A firm that rents welding cells to small fabricators needs a six-axis robot arm for arc welding. Its customers change jobs weekly and are often new to robots. Arms are driven into their end stops at full speed, stored unplugged between hires and repaired on site by one technician with hand tools. After a repair the arm must find its true position again without measuring equipment. The slender end must reach into fixtures, in spatter and fume, on two shifts a day.

The firm keeps its own cabinets, pedestals, torches and wire feeders. The feeder rides on the arm. This is a middle-priced product: the firm compares hire income with purchase and repair cost.

The maker builds machines and has its own machine shop. It cannot make motors or precision reducers, and tooling must pay back at the volume below.

| Need | Target or limit |
|---|---|
| Volume | 1,000 a year |
| Payload | 10 kg, centre of gravity 100 mm ahead of the tool face and 80 mm off its axis |
| Wire feeder | up to 10 kg |
| Reach, first axis to wrist centre | at least 1,400 mm |
| Turn about the base | at least ±150° |
| Speed | at least 150°/s on axes 1 to 3, 220°/s on axes 4 to 6 |
| Repeatability | ±0.1 mm |
| Mass | at most 170 kg |
| End of travel at full speed | no lasting damage beyond parts renewed on site |
| Position memory, unplugged | 12 months |
| Supply | 220 V, 5 kVA |
| Protection | IP40 |
| Tool face | ISO 9409-1-31.5-4-M5 |
| Pedestal | 400 mm square plate, four M16 anchors on a 290 mm square |
| Air for the tool | 6 bar, 6 mm hose |

# The design

**What the payload asks of each joint**

1. **The worst pose is the arm stretched out level.** I allow 27 kg for the upper arm, 16 kg for the elbow, 11 kg for the forearm and 1.5 kg for the hand. With the payload's centre 190 mm beyond the wrist, the shoulder holds about 460 N m at rest. A 10 kg feeder on the elbow, about 90 mm ahead of its axis, adds 10 × 9.81 × 0.67 = 66 N m. The elbow holds about 165 N m, or 174 N m with the feeder. At the wrist, 98 N acts on a lever of √(190² + 80²) = 206 mm, which with the hand's own weight makes 21 N m on axes 4 and 5. Axis 6 sees 98 N × 0.08 m = 8 N m.

2. **Lengths.** Axis 2 stands 170 mm out from axis 1. The upper arm is 580 mm long, and the forearm runs 835 mm on a line 80 mm above the elbow axis. At the elbow's upper limit this reaches about 1,588 mm. The surplus over 1,400 mm leaves room for a hand and torch turned back toward the base.

**Where the motors go**

3. **The wrist motors sit in the elbow.** Motors in the forearm would need fewer gears. But a 60 mm motor does not fit a forearm with a 60 mm bore at its neck, and its cables would have to twist with axis 4. So three motors stand on one plate in the elbow, and no wire runs beyond it. The price is a rod inside a tube, six mitre gears and two belts.

4. **The last reduction sits at the wrist.** If the reducers stood in the elbow, the shafts would carry the full 24 N m of axis 5. With 80:1 at the wrist they carry 24 / 80 = 0.3 N m, and module 1 mitre gears will do.

5. **Motors and reducers are bought.** Cycloidal units serve axes 1 to 4, where shock is greatest. Strain-wave units serve axes 5 and 6, where room is least.

| Axis | Motor × ratio | Before losses | Joint rating | Needed at rest |
|---|---|---|---|---|
| 1 | 4.8 × 105.8 | 508 N m | 400 | none |
| 2 | 6.4 × 121 | 774 N m | 600 | about 526 |
| 3 | 3.2 × 81 | 259 N m | 205 | about 174 |
| 4 | 1.27 × 93.3 | 118 N m | 51 | 21 |
| 5 | 0.64 × 80 | 51 N m | 24 | 21 |
| 6 | 0.32 × 80 | 26 N m | 11 | 8 |

**Keeping a long, thin rod from whirling**

6. The 8 mm rod for axis 6 runs at up to 336 / 6 × 80 = 4,480 rpm. Held only at its ends, about 665 mm apart, it would whirl near 2,200 rpm. Two needle bearings inside the tube cut the longest span to 357 mm and raise that to about 7,600 rpm.

**Structure: iron inboard, aluminium outboard**

7. **The upper arm is single-sided.** A fork round the shoulder would share the load between two sides, but it needs a second bearing and blocks the near side. A closed ductile iron box resists the twist instead. At its narrowest it is about 96 × 62 mm with walls near 8 mm. Even the waist's whole peak of 1,150 N m gives 1,150,000 / (2 × 4,750 × 7.2) = 17 MPa, away from holes.

8. **From the elbow outward the structural castings are aluminium A356**, because mass there loads two joints. The forearm's neck is a tube of 70 mm outside and 60 mm bore with a rib on each side. At the elbow's peak it bends under about 270 N m, so 270,000 / 15,500 = 17 MPa.

9. **Axis 4's reducer bearing carries the forearm.** At the elbow's peak torque I estimate 440 N m of tilt, against a rating of 550.

**Surviving new operators**

10. **Axis 1 stops on a soft steel pin.** A rigid stop would pass the blow to the reducer. The arm brings about ½ × 76 kg m² × (3.32 rad/s)² = 420 J. A 25 mm pin yields at 25³ / 6 × 300 MPa = 0.78 kN m and takes that in a bend of about 30°. The lug presses 41 mm up the pin and 154 mm from the axis, so a motor still pushing adds 1,150 × 41 / 154 = 306 J a radian and makes it 51°. At S235's least yield, 235 MPa, it passes 60°, where the pin lets the lug go: the pin must grow. One set screw holds it.

11. **Axes 2 and 3 stop on polyurethane pads** squeezed between cast lugs. Each pad's M4 screw only keeps it in place.

12. **Zeroing needs a pin or a blade.** Pins pass reamed holes on axes 2, 3 and 5, the last under a wrist cover. Blades lie in notches on axes 1, 4 and 6.

13. **Forearm and wrist come off whole.** Six M6 screws hold them, and tube and rod plug into their gears by hexagons.

**Cables and air**

14. The harness rises through the hollow waist reducer. An outside loop would snag on fixtures. About 0.5 m of harness shares the ±165° twist, and part of it lies in a tube with a 35 mm acetal liner. Outside the castings it lies in closed conduit, save for a short shrink sleeve at its first fork. A 6 mm air hose runs with it to a union on the elbow.

15. Three lithium cells in the base keep the encoders' turn counts. They sit on the connector plate, which draws out for new cells.

**Making it at 1,000 a year**

- Base, turret and upper arm are sand cast in ductile iron. Elbow, forearm and hand are cast in A356. All have drafted sides and 2 to 3 mm of stock on most machined faces, and all but the hand have cored rooms.
- Elbow domes are moulded in ABS. The wrist covers, nearer the arc, are die cast in aluminium, and one shape serves both sides.
- Bearing seats are turned, most of them with bore and pilot in one chucking, so that the two run true to each other.
- The motor plate is laser cut from ground plate. Its motor seats and dowel holes are milled in one set-up, because they set the gear centres.
- Spur gears are turned, hobbed and hardened in the shop, except those that come with reducers 1 to 3. Mitre gears, belts and bearings are bought.
- Lids and brackets are laser cut. 1,000 a year does not call for press tools.

**Assembly and service**

1. Screw reducer 1 into the turret on the bench, then both onto the base.
2. Fit reducer 2, motors 2 and 1, and the pads.
3. Hang the upper arm on reducer 2.
4. Build the elbow aside with its motor plate, reducer 3 and motor 3, and screw it to the arm.
5. Fit the nested gears and reducer 4 through the neck, then the roll ring.
6. Build and run in forearm and wrist on the bench, then plug them in.
7. Lay the harness, fill with grease, close the covers and set the zeros.

**Check against the brief**

| Target | Verdict |
|---|---|
| 10 kg payload | Met at rest on every axis; axis 5 is tightest, 21 of 24 N m |
| 10 kg feeder | Met at rest, with 526 of 600 N m on axis 2; three pairs of M6 threads on the elbow |
| Reach 1,400 mm | Met, about 1,588 mm |
| ±150° | Met, ±165° |
| Speed | To be tested: rated for 173°/s or more on axes 1 to 3 and 250°/s or more on 4 to 6, but the motors then run above their rated speed of about 3,000 rpm |
| ±0.1 mm | To be tested; waist gear play gives 0.08 / 78 / 32.54 × 1,588 = 0.05 mm, or ±0.025; reducer 1 adds 0.46 mm per arc minute of lost motion, a figure to get from its supplier |
| 170 kg | Met by estimate, 150 kg |
| End stops | Axis 1 open until its pin grows; axes 2 and 3 to be tested; missed on axis 5; axes 4 and 6, which only the controller limits, have no end to strike but can wind up a torch lead |
| 12 months' memory | Met by estimate: three 2.4 Ah cells at 240 µA last about 3 years |
| 5 kVA | To be tested; ratings sum to 5.2 kW, but the motors do not all peak together; the hardest cycle's draw must be worked out |
| IP40 | To be tested, as are spatter and fume |
| Tool face, anchors | Met; the foot covers 356 × 351 mm |
| Air | Met as far as the elbow; the firm must say whether it leads it on itself |
| Volume, price | Not costed; payback of moulds and dies at 1,000 a year is still to be shown |
| Two shifts a day | Not shown; lives of reducers, belts and harness must be reckoned from a weld cycle |
| True position after repair | Not shown; 0.01 mm of play at axis 2's pin moves the wrist 0.13 mm, and the fits of pins and blades are not set |
| One technician | Forearm and hand lift off at 12.5 kg; how to lift the turret is not settled |

**What must change.** Axis 1's stop pin must grow until even steel of the least yield stops the arm with its motor still pushing. In the model that follows, axis 5 still lacks a padded stop either way, and just past its ±115° the hand strikes the bare fork. Before release it needs a renewable pad each way, if need be with less travel, and must stand a crash at full speed without harm to its reducer. A pad in the present room won't do. The hand meets the fork at 120°, which leaves 5°, or 0.087 rad. The 0.91 kg tube turns 80 times as fast as the hand, so there it counts for ½ × 0.91 × (0.010² + 0.005²) × 80² = 0.36 kg m². At 270°/s it brings ½ × 0.36 × 4.71² = 4.0 J. Even if it stopped evenly over all 5°, it would load the reducer with 4.0 / 0.087 = 46 N m, and the motor can add 51 N m, where the joint's peak is 51. Still to be worked out are how much travel to give up for thick pads, and whether a slipping hub ahead of the reducer must take the rest.

**Trade-offs I accept.** Nothing inside the forearm winds up, but a torch lead outside it would. That stays open: the firm must say what twist its lead bears, and the controller's limits must follow. The tube's hexagon has 0.08 mm of play, about ±0.013 mm at the tool face after 80:1. The harness is one piece and is renewed whole. Reducer and bearing ratings must be confirmed with their suppliers.

design.py (build123d, millimetres) builds the pieces and their assembly, and ends with product, the parts list, where each made piece names the folder of its shop programs. Its other words: bodies: what moves as one, the first standing still; joins: how the copies of a body hold; joints: a tree, each at 0 in the pose drawn; after: joints that move first; couples: gears, screws, belts and cables; cables: drawn only; order: each copy with the way it comes from, and how far; show: about six seconds of the product at work; stands: false if it is held, hung or bolted down; mounted: what a wall, door or bench holds; yearly: how many are made in a year; spec: the ratings, loads, sizes and flows of such a product; drives: what moves each axis; tools: tool points with their payload; harnesses: wires and cables with their ends, holds and runs, cut to length; tolerances: datums, sizes and fits that matter, by piece. Part 1 of 4:

FILE: design.py
"""Six-axis industrial arm for 10 kg: cycloidal reducers on axes 1 to 4, strain-wave reducers on axes 5 and 6
and three wrist motors in the elbow that drive through nested shafts."""

import math
from bisect import bisect
from functools import cache
from itertools import accumulate
from typing import NamedTuple

from build123d import *


O, X, Y, Z = Vector(0, 0, 0), Vector(1, 0, 0), Vector(0, 1, 0), Vector(0, 0, 1)
PITCH = {3: 0.5, 4: 0.7, 5: 0.8, 6: 1, 8: 1.25, 10: 1.5, 12: 1.75, 14: 1, 23: 1, 32: 1.5}
CLEAR = {3: 3.4, 4: 4.5, 5: 5.5, 6: 6.6, 8: 9, 10: 11}
HEAD = {3: (5.5, 2.5), 4: (7, 3), 5: (8.5, 4), 6: (10, 5), 8: (13, 6), 10: (16, 8)}  # ISO 4762: head, key
POINT = 140  # angle of a drill's point
FIT = 0.04  # clearance of a pilot or a slip fit, taken off the shaft
TIGHT, SLIP = 0.01, 0.02  # on a journal (m6, for bearings with C3 play; half of it on 6 mm), and off the seat of a hub
LEAD_IN, RAMP = 0.5, 15  # the chamfer of a seat, and the slope that leads a lip onto its track
DRAFT = 1.5
STOCK = 3  # on cast faces that are machined
CORD, CORD_ROOM = 2, 1.5  # of every O-ring, free and squeezed
CAP_EDGE = 5.5  # from the screws of a round lid to its rim
# Beside a pilot the dowel is a diamond pin, which only clocks: diameter, lengths of shank and head, the head's play and its lands
DIAMOND_PINS = {"Turret dowel": (10, 10, 10, FIT, 2), "Flange dowel": (3, 5, 5, SLIP, 0.7)}


def polar(radius, angle):
    return radius * math.cos(math.radians(angle)), radius * math.sin(math.radians(angle))


def spaced(count, first=0):
    return [first + 360 * k / count for k in range(count)]


def ring(centre, axis, across, angles):
    """Points on a bolt circle. Angles run from X to Y, from X to Z or from Y to Z."""
    u, v = (Y, Z) if axis.X else (X, Z) if axis.Y else (X, Y)
    return [Vector(centre) + u * a + v * b for a, b in (polar(across / 2, angle) for angle in angles)]


def grid(x, y, z, wide, high):
    return [Vector(x + u * wide / 2, y + v * high / 2, z) for u in (-1, 1) for v in (-1, 1)]


def facing(at, out, x=None):
    return Plane(at, x_dir=x or (Y if abs(out.X) > 0.5 else X), z_dir=out)


def on(at, out, x=None, turn=0):
    """The place of a piece whose own z axis points along out."""
    return Location(facing(at, out, x)) * Rot(0, 0, turn)


def side(y):
    """The sketch plane (x, z) at y."""
    return Plane.XZ.offset(-y)


class Holes(NamedTuple):
    """Like holes: their mouths, the way out of them, diameter and depth."""
    at: list
    out: Vector
    d: float
    depth: float
    kind: str = "drill"  # or tap, ream, flat
    blind: bool = False

    @property
    def core(self):
        return {"tap": round((self.d - PITCH.get(self.d, 0)) * 20) / 20, "ream": self.d - 0.2}.get(self.kind, self.d)

    @property
    def drilled(self):
        return self.depth + {"tap": 3 * PITCH.get(self.d, 0), "ream": 1}.get(self.kind, 0) * self.blind

    @property
    def floors(self):
        return [Vector(p) - self.out * self.depth for p in self.at]


class Round(NamedTuple):
    """A turned shape, outside and inside, each as station, diameter, station, diameter, ..., station."""
    outside: tuple
    inside: tuple = ()
    edge: float = 0.3
    ramp: float = 0  # length of a lip's lead-in, at the first station


class Slot(NamedTuple):
    """A keyway or a zero notch: the middle of its floor, the ways out of it and along it, its length and depth."""
    at: Vector
    out: Vector
    along: Vector
    length: float
    depth: float
    wide: float = 2


class Pad(NamedTuple):
    """A stop pad of polyurethane. It gives half its thickness."""
    wide: float
    high: float
    thick: float
    shore: int


class Servo(NamedTuple):
    frame: float
    flange: float
    body: float
    brake: float
    cap: float
    cap_d: float
    pilot: float
    circle: float
    screw: int
    shaft: float
    shaft_length: float
    key: float
    outlet: str
    ways: tuple = ()  # pins in a row of the power and the encoder plug; no two wrist motors have the same

    @property
    def length(self):
        return self.body + self.brake + self.cap

    def bolts(self, centre, axis):
        return ring(centre, axis, self.circle, spaced(4 if self.frame > 40 else 2, 45))


SHOULDER_OUT, SHOULDER_HIGH = 170, 450
ARM_LENGTH, ELBOW_OFFSET, FOREARM_LENGTH, HAND_LENGTH = 580, 80, 835, 90
LEAN, DIP, BEND = 34.7, 15.7, 68  # upper arm back from upright, forearm below level, hand below the forearm
WORLD = Location()
SHOULDER_AT = Vector(-SHOULDER_OUT, 0, SHOULDER_HIGH)
ARM = Pos(SHOULDER_AT) * Rot(0, LEAN, 0)
ELBOW = ARM * Pos(0, 0, ARM_LENGTH) * Rot(0, -LEAN - DIP, 0)
FOREARM = ELBOW * Pos(0, 0, ELBOW_OFFSET)
WRIST_AT = Vector(-FOREARM_LENGTH, 0, 0)
SWING = FOREARM * Pos(WRIST_AT) * Rot(0, -BEND, 0)

# ---- Rolling bearings: bore, outside, width
BEARINGS = {"626": (6, 19, 6), "6700": (10, 15, 4), "6800": (10, 19, 5), "6803": (17, 26, 5), "6807": (35, 47, 7), "6811": (55, 72, 9), "6903": (17, 30, 7),
            "RB2508": (25, 41, 8)}
# wave springs behind the sliding outer ring of a 6803: fitted length, N a millimetre
SPRINGS, SPRING_D, SPRING_BORE, SPRING_FREE = {"Gear spring": (4, 11), "Tube spring": (3.5, 21)}, 25.5, 21.5, 6.5

# ---- Servos with brake and absolute encoder
WAIST_SERVO = Servo(100, 12, 158, 6, 36, 56, 95, 115, 8, 19, 45, 6, "round")
SHOULDER_SERVO = Servo(100, 12, 128, 42, 36, 56, 95, 115, 8, 19, 45, 6, "round")
ELBOW_SERVO = Servo(80, 9, 98, 30, 24, 60, 70, 90, 6, 19, 35, 6, "side", (3, 7))
ROLL_SERVO = Servo(60, 7, 72, 24, 21, 44, 50, 70, 5, 14, 30, 5, "side", (4, 5))
BEND_SERVO = Servo(60, 7, 54, 24, 21, 44, 50, 70, 5, 14, 30, 5, "tail", (5, 6))
TWIST_SERVO = Servo(40, 5, 52, 24, 20, 32, 30, 46, 4, 8, 25, 3, "tail", (3, 4))
PILOT_HIGH, SHAFT_SHOULDER, SHAFT_STEP = 2.5, 3, 3  # each shaft steps down just ahead of its pilot
PILOT_SEAT = PILOT_HIGH + CORD_ROOM  # motors 1 to 3 close their grease rooms with an O-ring ahead of the pilot
KEY_HIGH = {2: 0.8, 3: 1.2, 5: 2, 6: 2.5}  # DIN 6885: how far a key of that width stands out of its shaft
KEY_ROOM = 0.3
ROUND_SOCKETS = {"power": 64, "encoder": 44}  # from the axis of a large servo to each socket's mouth
SMALL_SOCKETS = {"power": (4.2, 1.6, 10, 9), "encoder": (3, 1.3, 7.3, 6)}  # pitch of the pins; the mouth: its length beyond them, width and depth
PLUG = Round((-6, 27, 8, 22, 12, 25, 26, 21, 36, 16, 42, 20, 52), (-6, 23, 0, 0, 36, 14, 52), 0.8)  # coupling nut M23 x 1; the conduit ends in its tail

# ---- End stops of axes 2 and 3: each pad is squeezed between two cast lugs, and is renewed after a crash
PADS = {"Shoulder pad": Pad(36, 20, 30, 55), "Fold pad": Pad(30, 36, 18, 50), "Stretch pad": Pad(15, 21, 36, 55)}
PAD_FOOT = 3


def pad_taps(places):
    return [Holes([place.position], Plane(place).z_dir, 4, 6, "tap", True) for place in places]


# ---- Base
FOOT, FOOT_HIGH, FOOT_CORNER, ANCHOR_SPAN = 350, 20, 30, 290
BASE_LOW_R, BASE_TOP_R, BASE_WALL, BASE_CEILING, BASE_SEAT, BASE_TOP = 140, 122, 9, 180, 200, 205
LEDGE, LEDGE_R, BASE_LID = (9, 17), 113, 250
BASE_LID_TAPS = Holes(ring(Z * LEDGE[0], Z, BASE_LID - 2 * CAP_EDGE, spaced(4, 45)), -Z, 4, LEDGE[1] - LEDGE[0], "tap")
BOX_FACE, BOX_HALF, BOX_TOP = 180, 122, 172
HATCH_WIDE, HATCH_HIGH, HATCH_Z = 204, 116, 92
# The turret's lug meets the sleeve of a soft steel pin. A crash at full speed brings 420 J and bends the pin 30 degrees, at 20 kN;
# it holds the lug up to 60 degrees, and is renewed after a crash.
WAIST_STOP, WAIST_STOP_R, STOP_PIN_D, STOP_PIN_DEEP, STOP_PIN_TOP, WAIST_PAD_D = 166, 154, 25, 36, 264, 37
PEDESTAL, PEDESTAL_TOP = (140, 0, 76, 60, 8), 207  # round the stop pin: x, y, length, width, corner
STOP_SOCKET = (Vector(WAIST_STOP_R, 0, PEDESTAL_TOP), Z, STOP_PIN_D, STOP_PIN_DEEP)
STOP_PIN = Round((PEDESTAL_TOP - STOP_PIN_DEEP, STOP_PIN_D - FIT, STOP_PIN_TOP), edge=1)
STOP_PIN_TAP = Holes([(178.5, 0, PEDESTAL_TOP - STOP_PIN_DEEP / 2)], X, 8, 13, "tap")
WAIST_PAD = Round((PEDESTAL_TOP, WAIST_PAD_D, STOP_PIN_TOP), (PEDESTAL_TOP, STOP_PIN_D - 0.7, STOP_PIN_TOP), 1)  # stretched over the pin
WAIST_ZERO_Y = 24  # a blade slides from the pedestal's notch into the turret's at the zero of axis 1
BASE_NOTCH = Slot(Vector(130, WAIST_ZERO_Y, PEDESTAL_TOP - 3), Z, X, 30, 3)
EYEBOLT_TAPS = Holes(grid(0, 0, 0, 210, 310), -Z, 12, FOOT_HIGH, "tap")  # four DIN 580 eyebolts lift the folded arm
CABLE_BORE, TUBE_SEAT_D, TUBE_SEAT_DEEP = 48, 62, 6
ANCHOR_SEATS = Holes(ring(Z * FOOT_HIGH, Z, ANCHOR_SPAN * math.sqrt(2), spaced(4, 45)), Z, 36, 1.5, "flat")
ANCHOR_HOLES = Holes(ANCHOR_SEATS.floors, Z, 18, FOOT_HIGH - ANCHOR_SEATS.depth)
FOOT_DOWELS = Holes(ring(O, Z, 320, (90, 270)), -Z, 10, FOOT_HIGH, "ream")
CARRIER_SEATS = Holes(ring(Z * BASE_CEILING, Z, 118, spaced(9)), -Z, 20, 2, "flat")
CARRIER_TAPS = Holes(ring(Z * BASE_SEAT, Z, 118, spaced(9)), -Z, 10, 20, "tap", True)
CARRIER_HOLES = Holes(CARRIER_TAPS.at, Z, CLEAR[10], BASE_SEAT - BASE_CEILING)
DRAIN_AT, DRAIN_DOWN = Vector(*polar(59, 260), BASE_SEAT), 10  # grease goes in under reducer 1, and out at the top of the turret
DRAIN_TAP = Holes([(DRAIN_AT.X, -123, BASE_SEAT - DRAIN_DOWN)], -Y, 8, 10, "tap", True)
DRAIN_WAYS = Holes([DRAIN_AT], Z, 5, DRAIN_DOWN, blind=True), Holes(DRAIN_TAP.at, -Y, 6, 68, blind=True)
DRAIN_SEAT = Holes([DRAIN_AT], Z, 12, CORD_ROOM, "flat")
INLET_SEAT = Holes([(100, -BOX_HALF - 3, 45)], -Y, 24, 2, "flat")  # ahead of the anchor bolt and its socket
INLET_TAP = Holes(INLET_SEAT.floors, -Y, 14, 10, "tap")
PANEL_WIDE, PANEL_HIGH, SHEET = 232, 144, 4
PANEL_TAPS = Holes([(BOX_FACE, y, HATCH_Z + z) for y in (-100, 0, 100) for z in (-65, 65)], X, 4, 9, "tap", True)
SOCKETS = {"power": (-42, 37), "encoder": (-42, -29)}  # from the middle of the panel; a hood is 57 wide over its levers
SOCKET_FLANGE, SOCKET_BODY, SOCKET_CUT, SOCKET_SCREWS = (113, 43, 4), (93, 43, 29), (82, 35), (103, 32)  # bulkhead housing size 16 B
SOCKET_REAR, EARTH_AT, LUG = 8, (12, 4), 1
BOARD_AT, BOARD_WIDE, BOARD_HIGH, BOARD_THICK, BOARD_SCREWS, STANDOFF = (60, 0), 76, 106, 1.6, (66, 96), 10
BRACKET_WIDE, BRACKET_FOOT, BRACKET_RADIUS, BRACKET_SCREWS, BRACKET_ROW = 48, 24, 3, 24, 17
BASE_BRACKET_AT, BASE_BRACKET_LEG, TURRET_BRACKET_LEG = (-66, -8), 122, 118
BASE_SADDLE_AT, TURRET_SADDLE_AT = 112, 83
SADDLES = {"Trunk saddle": (20, 38), "Arm saddle": (30.5, 59), "Branch saddle": (16.5, 30), "Elbow saddle": (14, 30)}  # bundle or conduit, screw spacing
SADDLE_WIDE, SADDLE_FOOT = 12, 4
PANEL_HOLES = Holes([(y, z - HATCH_Z, SHEET) for _, y, z in PANEL_TAPS.at], Z, CLEAR[4], SHEET)
SOCKET_TAPS = Holes([p for x, y in SOCKETS.values() for p in grid(x, y, SHEET, *SOCKET_SCREWS)], Z, 4, SHEET, "tap")
BASE_BRACKET_TAPS = Holes(ring((BASE_BRACKET_AT[0], BASE_BRACKET_AT[1] + BRACKET_ROW, SHEET), Z, BRACKET_SCREWS, (0, 180)), Z, 4, SHEET, "tap")
STANDOFF_HOLES = Holes(grid(*BOARD_AT, SHEET, *BOARD_SCREWS), Z, 4.2, SHEET, "ream")
EARTH_TAP = Holes([(*EARTH_AT, SHEET)], Z, 5, SHEET, "tap")
BOARD_HOLES = Holes(grid(0, 0, BOARD_THICK, *BOARD_SCREWS), Z, 3.2, BOARD_THICK)
CELL_ROWS = (-33, -9, 15)
CELL_PEGS = Holes([(way * 23.25, y - way * 6, BOARD_THICK) for y in CELL_ROWS for way in (-1, 1)], Z, 2.6, BOARD_THICK)  # AA holder
BRACKET_HOLES = Holes(ring((0, BRACKET_ROW, SHEET), Z, BRACKET_SCREWS, (0, 180)), Z, CLEAR[4], SHEET)
BASE_SADDLE_TAPS = Holes(ring(Z * BASE_SADDLE_AT, Y, SADDLES["Trunk saddle"][1], (0, 180)), -Y, 4, SHEET, "tap")
TURRET_SADDLE_TAPS = Holes(ring(Z * TURRET_SADDLE_AT, Y, SADDLES["Arm saddle"][1], (90, 270)), -Y, 4, SHEET, "tap")

# ---- Axis 1: hollow cycloidal reducer of size 50 C
WAIST_FLANGE = (228, 250)
WAIST_CASE = Round((208, 182, WAIST_FLANGE[0], 222, WAIST_FLANGE[1], 182 - 3 * FIT, 262), (208, 176, 216, 160.4, 262), 0.5)
WAIST_CARRIER = Round((BASE_SEAT, 160 - FIT, 272), (BASE_SEAT, 48, 250, 78.4, 272), 0.5)
WAIST_MODULE, CENTRE_TEETH, WAIST_PINION_TEETH, WAIST_RATIO = 2, 78, 24, 32.54
CENTRE_BEARING = (306, 315)  # the centre gear's upper bearing, in the turret; the lower one is in the reducer
CENTRE_GEAR = Round((250.2, 78, 261.8, 70, 288, WAIST_MODULE * (CENTRE_TEETH + 2), 304, 60, CENTRE_BEARING[0], 55 + TIGHT, CENTRE_BEARING[1]), (250.2, 48, CENTRE_BEARING[1]))
CARRIER_WAY = Holes([DRAIN_AT], -Z, 6, WAIST_CARRIER.outside[-1] - BASE_SEAT)  # the way of the grease past cranks and discs
WAIST_PINION = Round((SHAFT_SHOULDER, 36, 24, WAIST_MODULE * (WAIST_PINION_TEETH + 2), 44, 36, 45.5), (SHAFT_SHOULDER, 19, 45.5))
TUBE_FOOT, TUBE_TOP = BASE_SEAT - TUBE_SEAT_DEEP, 331
CABLE_TUBE = Round((TUBE_FOOT, TUBE_SEAT_D - FIT, BASE_SEAT - CORD_ROOM, 56.5, BASE_SEAT, 45, TUBE_TOP), (TUBE_FOOT, 40, TUBE_TOP), 0.8)

# ---- Turret
SKIRT_R, SKIRT_LOW, TURRET_PARTING, DECK = 128, 212, 268, 280
DRUM_R, DRUM_ROOM_R, DRUM_CEILING, DRUM_TOP, DRUM_PAD = 92, 83, 310, 320, 328
DRUM_BOSS_D, DRUM_BOSS_FACE = 88, 307  # round the bearing and the seal
SKIRT_BORE, WAIST_PILOT, WAIST_PILOT_TOP = 228, 182, 264
WAIST_MOTOR_ANGLE, WAIST_MOTOR_SEAT, PINION_ROOM = 255, 330, 78
PINION_WELL = (46, 277)  # for the pinion's washer: diameter, floor
WAIST_MOTOR_AT = Vector(*polar(WAIST_MODULE * (CENTRE_TEETH + WAIST_PINION_TEETH) / 2, WAIST_MOTOR_ANGLE), WAIST_MOTOR_SEAT)
BARREL_R, BARREL_NEAR, BARREL_FAR, SHOULDER_MOTOR_SEAT = 97, 18, 78, 14
SEAM_R, SEAM_WIDE = 91, 3  # the groove inside the barrel's rim
SHOULDER_ROOM, SHOULDER_SEAT, SHOULDER_PILOT, SHOULDER_RECESS, SHOULDER_THROAT, SHOULDER_CIRCLE = 36, 58, 150, 184, 60, 168
RIB_Y = (55, 70)
RIB = [(40, 66), (96, 74), (160, -29), (222, -175), (60, -175)]  # x, z from axis 2
CHEEK = [(-72, -64), (96, 0), (96, -176), (48, -176)]
CHEEK_POCKET = [(-4, -108), (50, -96), (84, -68), (84, -158), (50, -158)]
ZERO_LUG_AT, ZERO_LUG_Y = (3, 108), (50, 62)
STOP_BLOCK, STOP_BLOCK_FACE = ((22, 114, 55, 44), (22, 111, 51, 34)), 82  # on the upper arm: x, z, width, height at its root and face
SHOULDER_STOPS, SHOULDER_STOP_R, ABUTMENT_FAR, ABUTMENT_THICK = (-97, 72), 113, 102, 24  # lean at which the block meets each pad
SHOULDER_PADS = [Pos(SHOULDER_AT) * Rot(0, lean, 0) * on((STOP_BLOCK[0][0] + way * (STOP_BLOCK[0][2] / 2 + PADS["Shoulder pad"].thick),
                                                        (STOP_BLOCK_FACE + ABUTMENT_FAR) / 2, SHOULDER_STOP_R), -X * way, Z) for lean, way in zip(SHOULDER_STOPS, (-1, 1))]
SHOULDER_PAD_TAPS = pad_taps(SHOULDER_PADS)
GUSSET, GUSSET_NEAR = [(-127, -52), (-60, -44), (-20, -108), (-124, -77)], 56  # carries the front abutment
GUSSET_KNEE_R, GUSSET_FOOT = 130, 24  # its near face slopes out onto the barrel's thick wall, clear of the folded forearm
COLUMN_FOOT = [(158, -174), (108, -174)]  # the rear abutment stands on the deck
WAIST_LUG, LUG_UNDERSIDE = (-135, 0, 80, 2 * polar(WAIST_STOP_R, WAIST_STOP)[1] - WAIST_PAD_D, 6), 248
LUG_HOLE = Holes([(-142, 0, LUG_UNDERSIDE)], -Z, CLEAR[6], DECK - LUG_UNDERSIDE)  # for a clamping screw on the mill
TURRET_NOTCH = Slot(Vector(121, WAIST_ZERO_Y, SKIRT_LOW + 3), -Z, X, 12, 3)
TURRET_TAPS = Holes(ring(Z * WAIST_FLANGE[1], Z, 204, spaced(8, 7.5)), -Z, 10, 20, "tap", True)
WAIST_CASE_HOLES = Holes(TURRET_TAPS.at, Z, CLEAR[10], WAIST_FLANGE[1] - WAIST_FLANGE[0])
TURRET_DOWEL = Holes(ring(Z * WAIST_FLANGE[1], Z, 204, [30]), -Z, 10, 11, "ream", True)
WAIST_MOTOR_TAPS = Holes(WAIST_SERVO.bolts(WAIST_MOTOR_AT, Z), Z, 8, 15, "tap", True)
TAP_BOSS_D = 16  # under the one of them that stands over the grease room
SHOULDER_MOTOR_TAPS = Holes(SHOULDER_SERVO.bolts(SHOULDER_AT + Y * SHOULDER_MOTOR_SEAT, Y), -Y, 8, 15, "tap", True)
SHOULDER_CASE_TAPS = Holes(ring(SHOULDER_AT + Y * SHOULDER_SEAT, Y, SHOULDER_CIRCLE, spaced(16)), Y, 8, 20, "tap", True)
ZERO_HOLE = Holes([SHOULDER_AT + Vector(ZERO_LUG_AT[0], ZERO_LUG_Y[1], ZERO_LUG_AT[1])], Y, 6, ZERO_LUG_Y[1] - ZERO_LUG_Y[0], "ream")
CENTRE_RELIEF = Holes([Z * CENTRE_BEARING[1]], -Z, 67, 1.5, "flat")  # clears the inner ring
TUBE_SEAL, TUBE_PASSAGE = (45, 60, 8), 50
TURRET_BRACKET_AT = Vector(-38, 104, 308)
TURRET_BRACKET_TAPS = Holes(ring(TURRET_BRACKET_AT + Z * BRACKET_ROW, Y, BRACKET_SCREWS, (0, 180)), Y, 4, 9, "tap", True)
OUTLET_HEADING, OUTLET_CIRCLE = 30, 74  # the conduit elbow over the cable tube
OUTLET_TAPS = Holes(ring(Z * DRUM_PAD, Z, OUTLET_CIRCLE, spaced(4, OUTLET_HEADING + 45)), Z, 4, 7, "tap", True)
BRANCH_SADDLE_AT = Vector(-26, -153, 298)
BRANCH_SADDLE_TAPS = Holes(ring(BRANCH_SADDLE_AT, Y, SADDLES["Branch saddle"][1], (90, 270)), -Y, 4, 10, "tap", True)
WAIST_GREASE = Holes([(62, -22, DRUM_TOP)], Z, 8, DRUM_TOP - DRUM_CEILING, "tap")
SHOULDER_GREASE = Holes(ring(SHOULDER_AT + Y * BARREL_NEAR, Y, 130, [190]), -Y, 8, SHOULDER_ROOM - BARREL_NEAR, "tap")

# ---- Axes 2 and 3: cycloidal reducers of sizes 60 N and 25 N
HUB_SEAT, ELBOW_SEAT, ELBOW_PILOT, ELBOW_CIRCLE, HUB_CIRCLES = 108, 66, 110, 123, (104, 72)
SHOULDER_CASE = Round((42, SHOULDER_PILOT - FIT, SHOULDER_SEAT, 183, 76, 150, 100), (42, 130.4, 92, 144, 100), 0.5)
SHOULDER_OUTPUT = Round((39, 130 - FIT, HUB_SEAT), (39, 36, 66, 22, HUB_SEAT), 0.5)
SHOULDER_INPUT = Round((26, 34, 64, 20, 99), (26, 19, 59, CLEAR[6], 99))
ELBOW_CASE = Round((50, ELBOW_PILOT - FIT, ELBOW_SEAT, 133, 82, 112, 101), (50, 94.4, 94, 106, 101), 0.5)
ELBOW_OUTPUT = Round((46, 94 - FIT, HUB_SEAT), (46, 33, 69, 20, HUB_SEAT), 0.5)
ELBOW_INPUT = Round((36, 31, 67, 18, 98), (36, 19, 63, CLEAR[6], 98))
SHOULDER_CASE_HOLES = Holes(ring(Z * SHOULDER_CASE.outside[4], Z, SHOULDER_CIRCLE, spaced(16)), Z, CLEAR[8], SHOULDER_CASE.outside[4] - SHOULDER_SEAT)
ELBOW_CASE_HOLES = Holes(ring(Z * ELBOW_CASE.outside[4], Z, ELBOW_CIRCLE, spaced(16)), Z, CLEAR[5], ELBOW_CASE.outside[4] - ELBOW_SEAT)
SHOULDER_OUTPUT_TAPS = Holes(ring(Z * HUB_SEAT, Z, HUB_CIRCLES[0], spaced(12)), Z, 10, 18, "tap", True)
ELBOW_OUTPUT_TAPS = Holes(ring(Z * HUB_SEAT, Z, HUB_CIRCLES[1], spaced(12)), Z, 8, 17, "tap", True)
O_RINGS = {"Waist": (257, 179), "Shoulder": (48, 147), "Elbow": (56, 107)}  # station and bore, in each reducer's pilot
FACE_RINGS = {"Drain": 8, "Tube": 57, "Hub": 40, "Large motor": 90, "Elbow motor": 65}  # bore of the O-rings that lie between two faces

# ---- Upper arm: x to the rear, z from axis 2 to axis 3
ARM_NEAR, ARM_PARTING, ARM_FAR, ARM_PAD, ARM_WALL, ARM_EDGE = 105, 136, 167, 170, 8, 10
ARM_HUBS = ((0, 82), (ARM_LENGTH, 75))  # z, radius
# x, z, radius: lower hub, the straight back, upper hub, and the hollow front edge
ARM_OUTLINE = [(0, *ARM_HUBS[0]), (7, 40, 82), (0, *ARM_HUBS[1]), (-79, 468, -60), (-1013, 345, -1000), (-102, 104, -60)]
HUB_FLOOR, HUB_OPENINGS, HUB_CAPS = 126, (124, 104), (146, 128)
ARM_WINDOW, ARM_COVER, ARM_WINDOW_AT, LID = 36, 58, (33, 295), 3  # the core's middle print is small and round, so that the box stays closed in torsion
ARM_RIBS, ARM_RIB_TOP, ARM_RIB_THICK = (200, 390, 465), 134, 12  # the last one backs the fold stop
STOP_BLOCK_CORNERS = (5, 16)  # the larger one at the top, in front
# The lug of the stretch pad runs inside the elbow's skirt. Its end and both its flanks are milled from the hub seat
ELBOW_STOP_R, ELBOW_LUG_WIDE, ELBOW_LUG_ANGLE, ELBOW_LUG_FACE, LUG_FOOT = 75.5, 14, 9, 82, 103.5
ELBOW_LUG = (2, ARM_LENGTH - 75, 32, 22, 3)  # as cast
FOLD_STOP_R, FOLD_SEAT, FOLD_BLOCK_FACE = 115, -8, 64  # the fold pad sits on a block outside the skirt
FOLD_BLOCK = [(-8, 453, 3), (16, 455, 5), (30, 478, 5), (-8, 480, 3)]  # as cast
ELBOW_PADS = {"Fold pad": on((FOLD_SEAT, FOLD_BLOCK_FACE + PADS["Fold pad"].high / 2, ARM_LENGTH - FOLD_STOP_R), -X, -Z),
              "Stretch pad": Pos(0, 0, ARM_LENGTH) * Rot(0, -ELBOW_LUG_ANGLE - math.degrees(math.atan(PADS["Stretch pad"].thick / 2 / ELBOW_STOP_R)), 0)
              * on((-PADS["Stretch pad"].thick / 2, ELBOW_LUG_FACE + PADS["Stretch pad"].high / 2, -ELBOW_STOP_R), X, -Z)}
ELBOW_PAD_TAPS = pad_taps(ELBOW_PADS.values())
ELBOW_ZERO_AT, EAR_ROOT = polar(94, 135), polar(66, 135)  # x, z from axis 3, with the forearm square to the upper arm
EAR_FACES = (116, 140)
EAR_HOLE = Holes([(ELBOW_ZERO_AT[0], EAR_FACES[0], ARM_LENGTH + ELBOW_ZERO_AT[1])], -Y, 6, EAR_FACES[1] - EAR_FACES[0], "ream")
SHOULDER_HUB_SEATS = Holes(ring(Y * HUB_FLOOR, Y, HUB_CIRCLES[0], spaced(12)), Y, 18, 2, "flat")
ELBOW_HUB_SEATS = Holes(ring(Y * HUB_FLOOR + Z * ARM_LENGTH, Y, HUB_CIRCLES[1], spaced(12)), Y, 15, 2, "flat")
SHOULDER_HUB_HOLES = Holes(SHOULDER_HUB_SEATS.floors, Y, CLEAR[10], 20)
ELBOW_HUB_HOLES = Holes(ELBOW_HUB_SEATS.floors, Y, CLEAR[8], 20)
HUB_GREASE = Holes([(0, HUB_FLOOR, z) for z, _ in ARM_HUBS], Y, 8, 21, "tap")
CAP_TAPS = [Holes(ring((0, ARM_PAD, z), Y, d - 2 * CAP_EDGE, spaced(4, 45)), Y, 4, 7, "tap", True) for (z, _), d in zip(ARM_HUBS, HUB_CAPS)]
ARM_COVER_AT = Vector(ARM_WINDOW_AT[0], ARM_PAD, ARM_WINDOW_AT[1])
ARM_COVER_TAPS = Holes(ring(ARM_COVER_AT, Y, ARM_COVER - 2 * CAP_EDGE, spaced(4)), Y, 4, 7, "tap", True)
ARM_SADDLES_AT = ring(ARM_COVER_AT, Y, 222, (270, 90))  # each on a pad of its own
ARM_SADDLE_TAPS = Holes([p for at in ARM_SADDLES_AT for p in ring(at, Y, SADDLES["Arm saddle"][1], (0, 180))], Y, 4, ARM_PAD - ARM_FAR + ARM_WALL, "tap")
ARM_ZERO_HOLE = Holes([(12, STOP_BLOCK_FACE, 107.4)], -Y, 6, 12, "ream", True)  # a pin passes both lugs with the arm 4.8 degrees forward of upright

# ---- Elbow housing: -x along the forearm, origin on axis 3
ELBOW_R, ELBOW_NEAR_R, ELBOW_NEAR, ELBOW_RIM = 94, 87, -70, 102
ELBOW_FAR, ELBOW_SKIRT, ELBOW_WALL = 79, 171, 7  # floor and bore of the skirt over reducer 3
ELBOW_STOPS = (-80.6, 82)  # where each pad meets its abutment
FOLD_ABUTMENT, STRETCH_ABUTMENT = (Rot(0, -angle, 0) * Pos(0, 0, -ARM_LENGTH) * place * Pos(0, 0, PADS[name].thick) for (name, place), angle in zip(ELBOW_PADS.items(), ELBOW_STOPS))
FOLD_LUG, FOLD_LUG_Y = [(-128, 6, 4), (-90, 12, 4), (-78, 52, 4), (-112, 60, 6)], (45, 100)  # on the far side, as cast
FOLD_LUG_FLOOR, FOLD_LUG_CORNER = 58, 8  # of its milled face
SWEEP_BORE, SWEEP_ANGLES, SWEEP_CORNER = 175, (-190, 24.5), 4  # the skirt is milled out where lug and stretch pad run
NECK_D, NECK_FACE, NECK_BORE, ROLL_CIRCLE = 126, 155, 94, 106
ROLL_AT = Z * ELBOW_OFFSET
# x, half width, bottom, widest line, top, fullness
ELBOW_ROWS = [(-141, 60, 20, 80, 150, 2), (-135, 64, 15, 80, 164, 2), (-124, 65, 11, 82, 174, 2.1), (-108, 66, 5, 85, 181, 2.2),
              (-65, 67, -8, 95, 194, 2.25), (-30, 67, -8, 105, 203, 2.2), (30, 67, 0, 110, 204, 2.2), (62, 60, 10, 110, 204, 2.2)]
ELBOW_ROOM_ROWS = [(-123, 58, 18, 82, 169, 2.15), (-108, 60, 12, 85, 175, 2.25), (-65, 61, -1, 95, 188, 2.3), (-30, 61, -1, 105, 196, 2.25),
                   (30, 61, 7, 110, 197, 2.2), (56, 55, 15, 110, 197, 2.2)]
FACET = [(-20, 20, 60), (-23, 139, 17), (-97, 84, 16)]  # corners of the flat cheeks: x, z, radius
FEEDER_BOSSES = [(-136, 14, 166), (-93, 20, 189), (-48, 22, 206)]  # x, half spacing, top
FEEDER_TAPS = [Holes([(x, y, top) for y in (-half, half)], Z, 6, 8, "tap", True) for x, half, top in FEEDER_BOSSES]
BACK_PAD, BACK_PAD_FACE = ((32, 52, 50), (-6, 44, 20)), 96  # y, width and height of the pad and its tongue
BACK_PAD_TAPS = Holes([(BACK_PAD_FACE, BACK_PAD[0][0] + y, z) for y in (-16, 16) for z in (-18, 18)], X, 4, 6, "tap", True)
REAR_SLANT, REAR_RIM = 36, 9
REAR = Plane((83, 0, 42), x_dir=Z.rotate(Axis.Y, -REAR_SLANT), z_dir=X.rotate(Axis.Y, -REAR_SLANT))
ELBOW_MOTOR_SEAT, ELBOW_ROOM, ELBOW_RECESS, ELBOW_HUMP_R, ELBOW_THROAT = 28, 43, 135, 63, 50
PLATE_BACK, PLATE_FRONT, BULKHEAD = 78, 88, (91, 98)  # ahead of axis 3
ELBOW_MOTOR_TAPS = Holes(ELBOW_SERVO.bolts(Y * ELBOW_MOTOR_SEAT, Y), -Y, 6, 9, "tap", True)
ELBOW_GREASE = Holes([(0, 46.5, 1 - ELBOW_R)], -Z, 8, 10, "tap", True)
ELBOW_GREASE_WAY = Holes(ELBOW_GREASE.at, -Z, 5, 43)
ELBOW_CASE_TAPS = Holes(ring(Y * ELBOW_SEAT, Y, ELBOW_CIRCLE, spaced(16)), Y, 5, 11, "tap", True)
ELBOW_ZERO_HOLE = Holes([(ELBOW_ZERO_AT[0], ELBOW_RIM, ELBOW_ZERO_AT[1])], Y, 6, 10, "ream", True)
NECK_NOTCH = Slot(ROLL_AT + Vector(3 - NECK_FACE, -NECK_D / 2, 0), -Y, X, 10, 3)  # a blade lies in this notch and the ring's at the zero of axis 4
ROLL_CASE_TAPS = Holes(ring(ROLL_AT - X * NECK_FACE, X, ROLL_CIRCLE, spaced(12, 15)), -X, 5, 13, "tap", True)
FILLER_TAP = Holes([(-99, ELBOW_NEAR, 84)], -Y, 12, 22, "tap", True)
ROLL_GREASE = Holes([(-104, STOCK - ELBOW_NEAR, ELBOW_OFFSET)], Y, 8, 14, "tap")  # the gear room's outlet, across from the filler
AIR_TAP = Holes([(-23, ELBOW_NEAR, 140)], -Y, 14, 20, "tap")
GLAND_SEAT = Holes([(-26, STOCK - ELBOW_NEAR, 122)], Y, 44, STOCK, "flat")
GLAND_TAP = Holes(GLAND_SEAT.floors, Y, 32, 16, "tap")
# A flat bracket stands on a tab of the rear face, and its saddle clamps the harness ahead of the motors' leads
ELBOW_BRACKET_SCREWS, ELBOW_SADDLE_AT = [(13, -31), (24, -41)], (46, -10)
REAR_TAB = [(4, -29, 3), (8, -52, 3), (24, -54, 4), *((x, y, 5) for x, y in ELBOW_BRACKET_SCREWS[::-1])]
ELBOW_BRACKET_HOLES = Holes([(x, y, SHEET) for x, y in ELBOW_BRACKET_SCREWS], Z, CLEAR[4], SHEET)
ELBOW_BRACKET_TAPS = Holes([REAR.from_local_coords(p) for p in ELBOW_BRACKET_HOLES.floors], REAR.z_dir, 4, REAR_RIM, "tap")
ELBOW_SADDLE_TAPS = Holes(ring((*ELBOW_SADDLE_AT, SHEET), Z, SADDLES["Elbow saddle"][1], (0, 180)), Z, 4, SHEET, "tap")

# ---- Covers: height, and the corners (x, y, radius) of the outline there
COVER_WALL = 2.5
DOME_BLEND = 1.5  # in the inside corners of the domes' scallops
SIDE_DOME = [(0, [(0, 0, 86), (-53, 102, 26)]), (68, [(0, 0, 65), (-42, 93, 19)]), (95, [(0, 0, 42), (-30, 70, 12)])]
REAR_DOME = [(0, [(16, -44, 16), (95, 0, 69), (159, 0, 43), (95, 0, 69), (16, 44, 16)]),
             (10, [(17, -43, 15.5), (95, 0, 67.5), (156, 0, 41), (95, 0, 67.5), (17, 43, 15.5)]),
             (22, [(27, -23, 21), (94, 0, 56), (150, 0, 36.5), (94, 0, 56), (27, 23, 21)]),
             (41, [(36, -12, 26), (94, 0, 49), (143, 0, 32.5), (94, 0, 49), (36, 12, 26)]),
             (51, [(56, -5, 12), (95, 0, 25), (143, 0, 17), (95, 0, 25), (56, 5, 12)])]
WRIST_COVER = [(0, [(0, 0, 45), (75, 0, 45), (132, 0, 39), (75, 0, 45)]), (9, [(0, 0, 43.5), (75, 0, 43.5), (132, 0, 37), (75, 0, 43.5)]),
               (20, [(0, 0, 31), (75, 0, 31), (130, 0, 26), (75, 0, 31)])]
# screws: x, y, and the way in which the scallop opens
SIDE_DOME_SCREWS = [(80.5, 0, 0), (0, -80.5, 270), (-2, 95, 59), (-78, 40, 176)]
REAR_DOME_SCREWS = [(196, 0, 0), (103, 62.5, 83), (103, -62.5, -83), (8.5, 51.5, 135), (8.5, -51.5, -135)]
WRIST_COVER_SCREWS = [(x, way * y, way * angle) for x, y, angle in ((13, 41, 90), (89, 39.7, 84), (148, 31, 63)) for way in (1, -1)]
DOME_SCALLOP, COVER_SCALLOP, COVER_SEAT = (12, 5.5, 4), (6, 3.5, 3), 3  # radius, room behind the screw and its size; thickness under its head
SIDE_DOME_TAPS = Holes([(x, ELBOW_NEAR, z) for x, z, _ in SIDE_DOME_SCREWS], -Y, 4, 11, "tap", True)
REAR_DOME_TAPS = Holes([REAR.from_local_coords((x, y)) for x, y, _ in REAR_DOME_SCREWS], REAR.z_dir, 4, 9, "tap", True)
GASKET, GASKET_SQUEEZED, GASKET_WIDE = 1, 0.8, 8.5


def gate_at(levels, way):
    """The middle of a cover's rim, where it stands out furthest toward +y (way 1) or -y."""
    return max((Vector(x, y + way * (r - COVER_WALL / 2)) for x, y, r in levels[0][1]), key=lambda p: way * p.Y)


# Each dome is gated under its rim, and a pocket in the housing (length, depth, width) takes the vestige
SIDE_DOME_GATE, REAR_DOME_GATE, GATE_POCKET = 1, -1, (10, 1, 3.5)
SIDE_GATE_POCKET, REAR_GATE_POCKET = (Slot(face.from_local_coords(gate_at(levels, way) - Z * GATE_POCKET[1]), face.z_dir, face.x_dir, *GATE_POCKET)
                                      for face, levels, way in ((side(ELBOW_NEAR), SIDE_DOME, SIDE_DOME_GATE), (REAR, REAR_DOME, REAR_DOME_GATE)))

# ---- Gears behind the forearm; stations ahead of axis 3, or of the motor's flange on pinions
ROLL_TEETH, ROLL_PINION_TEETH, SHAFT_TEETH = 78, 46, 26  # module 1
BACKLASH = 0.04  # taken off the thickness of each tooth
ROLL_RATIO, BEND_RATIO, TWIST_RATIO, SHOULDER_RATIO, ELBOW_RATIO = 55, 80, 80, 121, 81
ROLL_MOTOR_AT = ROLL_AT + Vector(-PLATE_BACK, 0, (ROLL_TEETH + ROLL_PINION_TEETH) / 2)
BEND_MOTOR_AT = ROLL_AT + Vector(-PLATE_BACK, -SHAFT_TEETH, 0)
TWIST_MOTOR_AT = ROLL_AT + Vector(-PLATE_BACK, *polar(SHAFT_TEETH, 360 / SHAFT_TEETH))
WRIST_MOTORS = ((ROLL_SERVO, ROLL_MOTOR_AT, 50), (BEND_SERVO, BEND_MOTOR_AT, 30), (TWIST_SERVO, TWIST_MOTOR_AT, 30))  # with the bore that each pinion passes
MOTOR_PLATE = [(-56, 50), (20, 50), (46, 72), (46, 112), (30, 150), (30, 172), (-30, 172), (-30, 150), (-56, 110)]  # y, z
PLATE_CORNER, PLATE_THICK = 6, PLATE_FRONT - PLATE_BACK
MOTOR_PACK_WAY = [(46, 0, 0), (20, 2, 8), (10, 2, 2), (24, 2, 2), (160, 0, 0)]  # how the plate with its motors leaves the housing
PLATE_LAND = [(-26, 80, 22), (-16, 62, 8), (11, 60, 8), (25, 87, 20), (0, 142, 30)]  # y, z, radius
PLATE_TAPS = Holes([(-PLATE_FRONT, y, z) for y, z in ((-14, 109), (15, 109), (11, 58))], -X, 6, PLATE_THICK, "tap")
PLATE_DOWELS = Holes([(-PLATE_FRONT, 6, 105), (-PLATE_FRONT, 21, 64)], -X, 5, PLATE_THICK, "ream")
DOWEL_ZONE = 0.02  # of the position of these holes, in plate and bulkhead
PLATE_MOTOR_TAPS = [Holes(servo.bolts(at, X), X, servo.screw, PLATE_THICK, "tap") for servo, at, _ in WRIST_MOTORS]
BULKHEAD_SEATS = Holes([(-BULKHEAD[1], y, z) for _, y, z in PLATE_TAPS.at], -X, 12, 2, "flat")
BULKHEAD_HOLES = Holes(BULKHEAD_SEATS.floors, -X, CLEAR[6], 8)
BULKHEAD_DOWELS = Holes([(-BULKHEAD[1], y, z) for _, y, z in PLATE_DOWELS.at], -X, 5, 10, "ream")
# each pinion stands 0.5 beyond its shaft, whose end screw clamps it against the shoulder
ROLL_PINION = Round((SHAFT_SHOULDER, 24, 26, 30, 34, ROLL_PINION_TEETH + 2, 42), (SHAFT_SHOULDER, 14, 30.5, 21, 42))
BEND_PINION = Round((SHAFT_SHOULDER, 22, 21, SHAFT_TEETH + 2, 29, 22, 30.5), (SHAFT_SHOULDER, 14, 30.5))
TWIST_PINION = Round((SHAFT_SHOULDER, 14, 11, SHAFT_TEETH + 2, 19, 14, 25.5), (SHAFT_SHOULDER, 8, 25.5))
PINION_SCREW_LENGTH, PINION_WASHERS = 16, {"Waist": (6, 28, 4), "Wrist": (5, 20, 3.5)}  # countersunk: screw, diameter, thickness
TUBE_HEXAGON, ROD_HEXAGON = 12, 6  # the long shafts plug into their gears, so that the forearm comes off whole
PLUG_PLAY, FLAT_BAND = 0.08, 0.02  # across the flats of both plugs, and how closely each milled flat is held
TWIST_GEAR = Round((84, 10 + TIGHT, PLATE_FRONT, 11.5, 89, SHAFT_TEETH + 2, 97, 11.5, 99, 10 + TIGHT, 103), (84, ROD_HEXAGON, 103))
BEND_GEAR = Round((99, SHAFT_TEETH + 2, 107, 19.5, 113, 17 + TIGHT, 125, 13.6, 138, 11.5, 140), (99, 15, 103, 13.5, 104.5, 9, 140))
QUILL_FLATS, QUILL_STACK = (TUBE_HEXAGON - PLUG_PLAY, 126, 139), (113, 120)  # the bend gear's hexagon, and where its two bearings begin
# All four outer rings slide. The gear spring holds the row against the motor plate with 28 N, and takes up a millimetre either way.
GEAR_SPRING_AT = QUILL_STACK[1] + BEARINGS["6803"][2]
ROLL_INPUT_FACE = 131
ROLL_GEAR = Round((QUILL_STACK[0], ROLL_TEETH + 2, 120, 52, 135), (QUILL_STACK[0], 26, GEAR_SPRING_AT + SPRINGS["Gear spring"][0], 21, ROLL_INPUT_FACE, 44, 135))
ROLL_GEAR_SEATS = Holes(ring(Z * QUILL_STACK[0], Z, 36, spaced(4, 45)), -Z, 6, 4, "flat")
ROLL_GEAR_HOLES = Holes(ROLL_GEAR_SEATS.floors, -Z, CLEAR[3], 14)
# gear: blank, module, teeth, key
GEARS = {"Waist pinion": (WAIST_PINION, WAIST_MODULE, WAIST_PINION_TEETH, WAIST_SERVO.key), "Roll pinion": (ROLL_PINION, 1, ROLL_PINION_TEETH, ROLL_SERVO.key),
         "Bend pinion": (BEND_PINION, 1, SHAFT_TEETH, BEND_SERVO.key), "Twist pinion": (TWIST_PINION, 1, SHAFT_TEETH, TWIST_SERVO.key),
         "Bend gear": (BEND_GEAR, 1, SHAFT_TEETH, 0), "Twist gear": (TWIST_GEAR, 1, SHAFT_TEETH, 0), "Roll gear": (ROLL_GEAR, 1, ROLL_TEETH, 0),
         "Centre gear": (CENTRE_GEAR, WAIST_MODULE, CENTRE_TEETH, 0)}

# ---- Axis 4: hollow cycloidal bearing reducer of size 115, which takes 550 N m of tilt; the elbow's peak torque asks 440.
# The black ring turns with its output.
ROOT_FACE, ROOT_PILOT = 201, 66
ROLL_SEAL, REAR_TUBE_SEAL = (85, 93, 4), (17, 30, 7)
ROLL_RING = Round((NECK_FACE + 1, NECK_D, ROOT_FACE, ROOT_PILOT - FIT, 205), (NECK_FACE + 1, 118, 186, 85, 189, 24, 196, REAR_TUBE_SEAL[1], 205), 0.5)
RING_NOTCH = Slot(Vector(1 - NECK_D / 2, 0, NECK_FACE + 7), -X, Z, 16, 1)
ROLL_CASE = Round((137, NECK_BORE - FIT, NECK_FACE, 115, 179), (137, 44.4, 143, 80.4, 170, 85.4, 175, ROLL_SEAL[1], 179), 0.2)
ROLL_OUTPUT = Round((143.2, 80 - FIT, 170.2, 85 - FIT, 189), (143.2, 44.4, 184, 29, 189))
ROLL_INPUT = Round((ROLL_INPUT_FACE, 44 - FIT, 183.8), (ROLL_INPUT_FACE, 29, 183.8))
ROLL_CASE_HOLES = Holes(ring(Z * ROLL_CASE.outside[-1], Z, ROLL_CIRCLE, spaced(12, 15)), Z, CLEAR[5], ROLL_CASE.outside[-1] - NECK_FACE)
ROLL_RING_SEATS = Holes(ring(Z * ROOT_FACE, Z, 76, spaced(12, 15)), Z, 9, 5.5, "flat")
ROLL_RING_HOLES = Holes(ROLL_RING_SEATS.floors, Z, CLEAR[5], 6.5)
ROLL_OUTPUT_TAPS = Holes(ROLL_RING_HOLES.floors, Z, 5, 11, "tap", True)
ROLL_INPUT_TAPS = Holes(ROLL_GEAR_HOLES.floors, -Z, 3, 8, "tap", True)

# ---- Forearm: origin on axis 4, above axis 3
ROOT_CIRCLE, ROOT_ANGLES, ROOT_SEAT = 98, spaced(6, 30), 220
ROOT_SLOT, ROOT_SLOT_FLOOR, FLUTE_D, FLUTE_RUN, FLUTE_LIFT = (24, 8), 43, 12, (2.5, 122.5), 0.5  # the pocket of each root screw, and the flute that leads to it
ROOT_HOLES = Holes(ring(-X * ROOT_FACE, X, ROOT_CIRCLE, ROOT_ANGLES), X, CLEAR[6], ROOT_SEAT - ROOT_FACE)
ROLL_RING_TAPS = Holes(ring(Z * ROOT_FACE, Z, ROOT_CIRCLE, ROOT_ANGLES), Z, 6, 15, "tap")

ROOT_DOWEL, RING_DOWEL = (Holes(ring(way * ROOT_FACE, way, ROOT_CIRCLE, [0]), out, 5, 7, "ream", True) for way, out in ((-X, X), (Z, Z)))
# x, half width, half height, fullness
FOREARM_ROWS = [(-885, 57, 47.5, 8), (-780, 57, 47.5, 8), (-730, 57, 46.5, 7), (-690, 55, 45.5, 4.8), (-650, 48, 44, 3), (-610, 41, 41, 2.3), (-565, 36.5, 36.5, 2),
                (-490, 35, 35, 2), (-400, 36, 36, 2), (-350, 38, 38, 2), (-300, 42, 42, 2), (-255, 50, 50, 2), (-232, 56, 56, 2), (-214, 62, 62, 2)]
RIDGE_ROWS = [(-655, 44, 22, 2), (-600, 44, 19, 2), (-500, 42, 16, 2), (-400, 43, 16, 2), (-300, 49, 17, 2), (-250, 56, 19, 2), (-216, 60, 20, 2)]
FOREARM_BORE = [(214, 30), (226, 36), (290, 34), (350, 32), (400, 30), (565, 30), (610, 34), (668, 36)]  # station, radius
FOREARM_PADS = [(-328, 22, 42), (-692, 36, 49)]  # x, length, top
PAD_TAPS = [Holes([(x + way * (length / 2 - 6), 0, top) for way in (-1, 1)], Z, 4, 4, "tap", True) for x, length, top in FOREARM_PADS]
FORK_R, FORK_HALF, FORK_GAP, THROAT = 48, 48, 30, 56
FORK_CORNER, FORK_STOCK = 8, 2  # the gap is cored narrow and milled
GEAR_ROOM = (68, 146, 38, 39)  # from, to behind axis 5; half width, half height
CHEEK_BORE, CHEEK_RECESS, CHEEK_SEAT, CHEEK_CIRCLE = 58, 71, 36, 64
BEND_APEX, TWIST_APEX = 120, 92.5  # side shafts behind axis 5
CARTRIDGE_BORE, CARTRIDGE_CIRCLE, CARTRIDGE_ANGLES = 34, 42, (0, 105, 255)  # no screw stands under a belt
TUBE_BEARING_AT, TUBE_SEAL_FLOOR, FRONT_TUBE_SEAL = 150, 164, (22, 28, 4)  # behind axis 5
WRIST_SIDES = ((-Y, BEND_APEX), (Y, TWIST_APEX))
IDLER_AT, IDLER_HEIGHTS, IDLER_THROW = 52, (11.5, 13.7), 3  # each idler gives 1.5 mm of belt or takes up 2
CHEEK_TAPS = [Holes(ring(WRIST_AT + out * CHEEK_SEAT, Y, CHEEK_CIRCLE, spaced(8)), out, 3, CHEEK_SEAT - FORK_GAP, "tap") for out, _ in WRIST_SIDES]
CARTRIDGE_TAPS = [Holes(ring(WRIST_AT + X * apex + out * FORK_HALF, Y, CARTRIDGE_CIRCLE, CARTRIDGE_ANGLES), out, 3, 6, "tap", True) for out, apex in WRIST_SIDES]
COVER_TAPS = [Holes([WRIST_AT + Vector(x, 0, z) + out * FORK_HALF for x, z, _ in WRIST_COVER_SCREWS], out, 3, 6, "tap", True) for out, _ in WRIST_SIDES]
IDLERS_AT = [(WRIST_AT + Vector(IDLER_AT, 0, high), out) for (out, _), high in zip(WRIST_SIDES, IDLER_HEIGHTS)]
IDLER_TAPS = [Holes([at - X * IDLER_THROW + out * FORK_HALF], out, 4, 8, "tap", True) for at, out in IDLERS_AT]
WRIST_GREASE = Holes([WRIST_AT + Vector(x, 0, -47) for x in (80, 130)], -Z, 8, 8, "tap")  # inlet and vent
BEND_ZERO_R = 41  # a pin through the far cheek finds the hand in line with the forearm
CHEEK_ZERO_HOLE = Holes([WRIST_AT + Vector(0, FORK_HALF, -BEND_ZERO_R)], Y, 4, FORK_HALF - FORK_GAP + FORK_STOCK, "ream")
THROAT_TAP = Holes([WRIST_AT + Vector(62, -FORK_HALF, 0)], -Y, 5, FORK_HALF - CARTRIDGE_BORE / 2, "tap")

# ---- Shafts, belts and seats of the wrist
KEY_WIDE, KEY_LENGTH = 2, 8  # DIN 6885 A, under every hub of the wrist
END_SCREW, END_WASHER = (3, 8), (10, 1)  # it clamps a hub or an inner ring against its shoulder
# DIN 472 and 471: bore or shaft, groove, thickness, width of the back, height of the lugs
CIRCLIPS = {"Circlip": (19, 20, 1, 2.2, 4.1), "Rod circlip": (8, 7.6, 0.8, 1.5, 3.2), "Tube circlip": (17, 16.2, 1, 2.3, 3.8)}
CLIP_PLAY = 0.1
TUBE_SHOULDER, ROOT_BEARING_AT = FOREARM_LENGTH - TUBE_BEARING_AT - BEARINGS["6903"][2], 205.5
ROD_BEARING_AT = 66  # behind axis 5
ROD_END_AT, ROD_MITRE_BACK = FOREARM_LENGTH - ROD_BEARING_AT, FOREARM_LENGTH - TWIST_APEX - 20
ROD_SHOULDER = ROD_END_AT - BEARINGS["626"][2]
# two sealed needle bearings carry the rod in the tube: its longest span whirls at 7600 rpm, and it runs at 4480
NEEDLE_SEAT, NEEDLE_FLOORS = 12, (239, 584)
NEEDLE = Round((0, NEEDLE_SEAT + 3 * TIGHT, 12), (0, 8 + FIT, 12))  # a drawn cup is oversize until its seat has closed it
# The front lip runs on a hardened sleeve that is thicker than the tube, which passes it clear; the rear lip runs on a hardened stretch of the tube.
SLEEVE_AT, REAR_TRACK = TUBE_SHOULDER - 14, (192, 203)
SEAL_SLEEVE = Round((SLEEVE_AT, FRONT_TUBE_SEAL[0], TUBE_SHOULDER), (SLEEVE_AT, 17 - TIGHT, TUBE_SHOULDER), ramp=4)
DRIVE_TUBE = Round((128, 17 - FIT, ROOT_BEARING_AT - 0.5, 17 + TIGHT, ROOT_BEARING_AT + 5, 20, SLEEVE_AT, 17 + TIGHT, TUBE_SHOULDER + 7, 17 - SLIP, 699),
                   (128, NEEDLE_SEAT, NEEDLE_FLOORS[0], 11.8, NEEDLE_FLOORS[0] + 1, 10, NEEDLE_FLOORS[1] - 1, 11.8, NEEDLE_FLOORS[1], NEEDLE_SEAT, 699), ramp=3)
TUBE_FLATS = (TUBE_HEXAGON, 128, 142)
DRIVE_ROD = Round((86, 5.5, 89, 6.8, 106, 8, ROD_SHOULDER, 6 + TIGHT / 2, ROD_END_AT - 0.5))
ROD_FLATS = (ROD_HEXAGON - PLUG_PLAY, 86, 105)
# The front bearing alone places the tube. The rear one slides in its seat, and the tube spring draws both home with 63 N.
TUBE_SPRING_AT = ROOT_BEARING_AT + BEARINGS["6803"][2]
FLOAT_BORE = BEARINGS["6803"][1] + 0.02  # F7 as turned: it closes to H7 when the seat is pressed into the forearm
ROOT_BEARING_SEAT = Round((ROOT_BEARING_AT, ROOT_PILOT + 0.06, 213, 34, 216.5), (ROOT_BEARING_AT, FLOAT_BORE, TUBE_SPRING_AT + SPRINGS["Tube spring"][0], SPRING_BORE, 216.5), 0.5)
ROD_SEAT = Round((THROAT - 2, 40, THROAT + 1, CARTRIDGE_BORE - FIT, 74), (THROAT - 2, 19, 72, 16, 74))
END_CAP = Round((0, 19, 6), (0, 0, 1.5, 16, 6))
SPACER = Round((0, 19.5, 2), (0, 17.1, 2), 0.2)
SIDE_STACK, NOSE_STACK = (31, 41), (23, 34)  # where the two bearings of a spindle begin
SHIM = (8, 14, 0.5)  # DIN 988, behind every mitre gear on a short shaft: picked from 0.1 to 0.9 in steps of 0.05, until the pair has 0.05 of backlash
SPLINE_AT, WAVE_HUB_END = 41, 51  # of reducer 6
PULLEY_BACK, PULLEY_FLOOR, PULLEY_KEY = 51.5, 61.5, 56.3
PULLEY_END = (12.5, SIDE_STACK[1], 10 + TIGHT, PULLEY_BACK, 8 - SLIP, PULLEY_FLOOR - 0.5)
BEND_SHAFT = Round((12, 8 - SLIP, 28 + SHIM[2], 10 + TIGHT, 36, *PULLEY_END), edge=0.2)
TWIST_SHAFT = Round((8, 8 - SLIP, 20 + SHIM[2], 10 + TIGHT, 36, *PULLEY_END), edge=0.2)
BEVEL_SHAFT = Round((8, 8 - SLIP, 20 + SHIM[2], 10 + TIGHT, 28, 12.5, NOSE_STACK[1], 10 + TIGHT, SPLINE_AT, 8 - SLIP, WAVE_HUB_END - 0.5), edge=0.2)
INPUT_BEARING_AT = 23
INPUT_SHAFT = Round((INPUT_BEARING_AT + 0.5, 6 + TIGHT / 2, 29.5, 8 - SLIP, 40, *PULLEY_END), edge=0.2)
# shaft: shape, the stations of its keys, and the ways that its tapped ends face
SHAFTS = {"Drive tube": (DRIVE_TUBE, [TUBE_SHOULDER + 15], []), "Drive rod": (DRIVE_ROD, [ROD_MITRE_BACK + 6], [1]),
          "Bend shaft": (BEND_SHAFT, [22, PULLEY_KEY], [1]), "Twist shaft": (TWIST_SHAFT, [14, PULLEY_KEY], [1]),
          "Bevel shaft": (BEVEL_SHAFT, [14, 45.8], [1]), "Input shaft": (INPUT_SHAFT, [35, PULLEY_KEY], [1, -1])}
SEAT_FACE, SPINDLE_SEAL, SEAL_FLOOR = 51, (10, 17, 3), 49.5
SEALED_BORE = (19, 46, SPINDLE_SEAL[1], SEAL_FLOOR, 12, SEAT_FACE)  # bearings, the seal that keeps the belt dry, and its lip
CARTRIDGE = Round((28.5, CARTRIDGE_BORE - FIT, FORK_HALF, 50, SEAT_FACE), (28.5, *SEALED_BORE))
TRUNNION = Round((17, 35 - SLIP, FORK_GAP + 0.5, CHEEK_BORE - FIT, CHEEK_SEAT, 70, 42, 28, SEAT_FACE), (17, 24, 28.5, *SEALED_BORE))
INPUT_SHIM = (16, 18.9, 0.5)  # behind the input shaft's outer bearing: picked from 0.1 to 0.9 in steps of 0.05, until the shaft has 0.05 of end play
INPUT_CAP = Round((40.5, 24, 43, 56 - FIT, 45, 70, FORK_HALF, 40, SEAT_FACE),  # its screws' heads lie below the belt
                  (40.5, SEALED_BORE[0], SEALED_BORE[1] + INPUT_SHIM[2], *SEALED_BORE[2:]))
NOSE_FLOOR = 38
NOSE_SEAT = Round((20.5, 24 - FIT, NOSE_FLOOR, 54.5, SPLINE_AT), (20.5, 19, 39, 17, SPLINE_AT))
CARTRIDGE_HOLES = Holes(ring(Z * SEAT_FACE, Z, CARTRIDGE_CIRCLE, CARTRIDGE_ANGLES), Z, CLEAR[3], 3)
TRUNNION_HOLES = Holes(ring(Z * 42, Z, CHEEK_CIRCLE, spaced(8)), Z, CLEAR[3], 6)
INPUT_CAP_HOLES = Holes(ring(Z * FORK_HALF, Z, CHEEK_CIRCLE, spaced(8)), Z, CLEAR[3], 3)
PULLEY_TEETH, BELT_PITCH, BELT_WIDE, BELT_BACK, BELT_AT, BELT_TOOTH = 18, 5, 9, 1.7, 58, (1.5, 2.1)  # HTD 5M; radius and height of a tooth
PULLEY_D, GROOVE_R, GROOVE_DEEP, GROOVE_FLARE, GROOVE_TIP = 27.5, 1.6, 2.2, 6, 0.5  # ISO 13050 H5M
DRIVING_PULLEY = Round((PULLEY_BACK, 33, 53.3, PULLEY_D, 64), (PULLEY_BACK, 8, PULLEY_FLOOR, 11, 64), 0.2)
DRIVEN_PULLEY = Round((PULLEY_BACK, PULLEY_D, 63, 33, 65.5), (PULLEY_BACK, 8, PULLEY_FLOOR, 11, 65.5), 0.2)
IDLER_BORE, IDLER_D, IDLER_WIDE = BEARINGS["6803"]
IDLER = Round((0, IDLER_D, IDLER_WIDE), (0, IDLER_BORE, IDLER_WIDE), 0.2)
ECCENTRIC = Round((FORK_HALF, 19.5, BELT_AT - IDLER_WIDE, IDLER_BORE + TIGHT, BELT_AT + IDLER_WIDE))
ECCENTRIC_SEAT = Holes([(-IDLER_THROW, 0, ECCENTRIC.outside[-1])], Z, 7.5, 5, "flat")
ECCENTRIC_HOLE = Holes(ECCENTRIC_SEAT.floors, Z, CLEAR[4], BELT_AT - FORK_HALF)
ECCENTRIC_PIN = Holes([(5, 0, ECCENTRIC.outside[-1])], Z, 3, 5, blind=True)  # for the pin that turns it
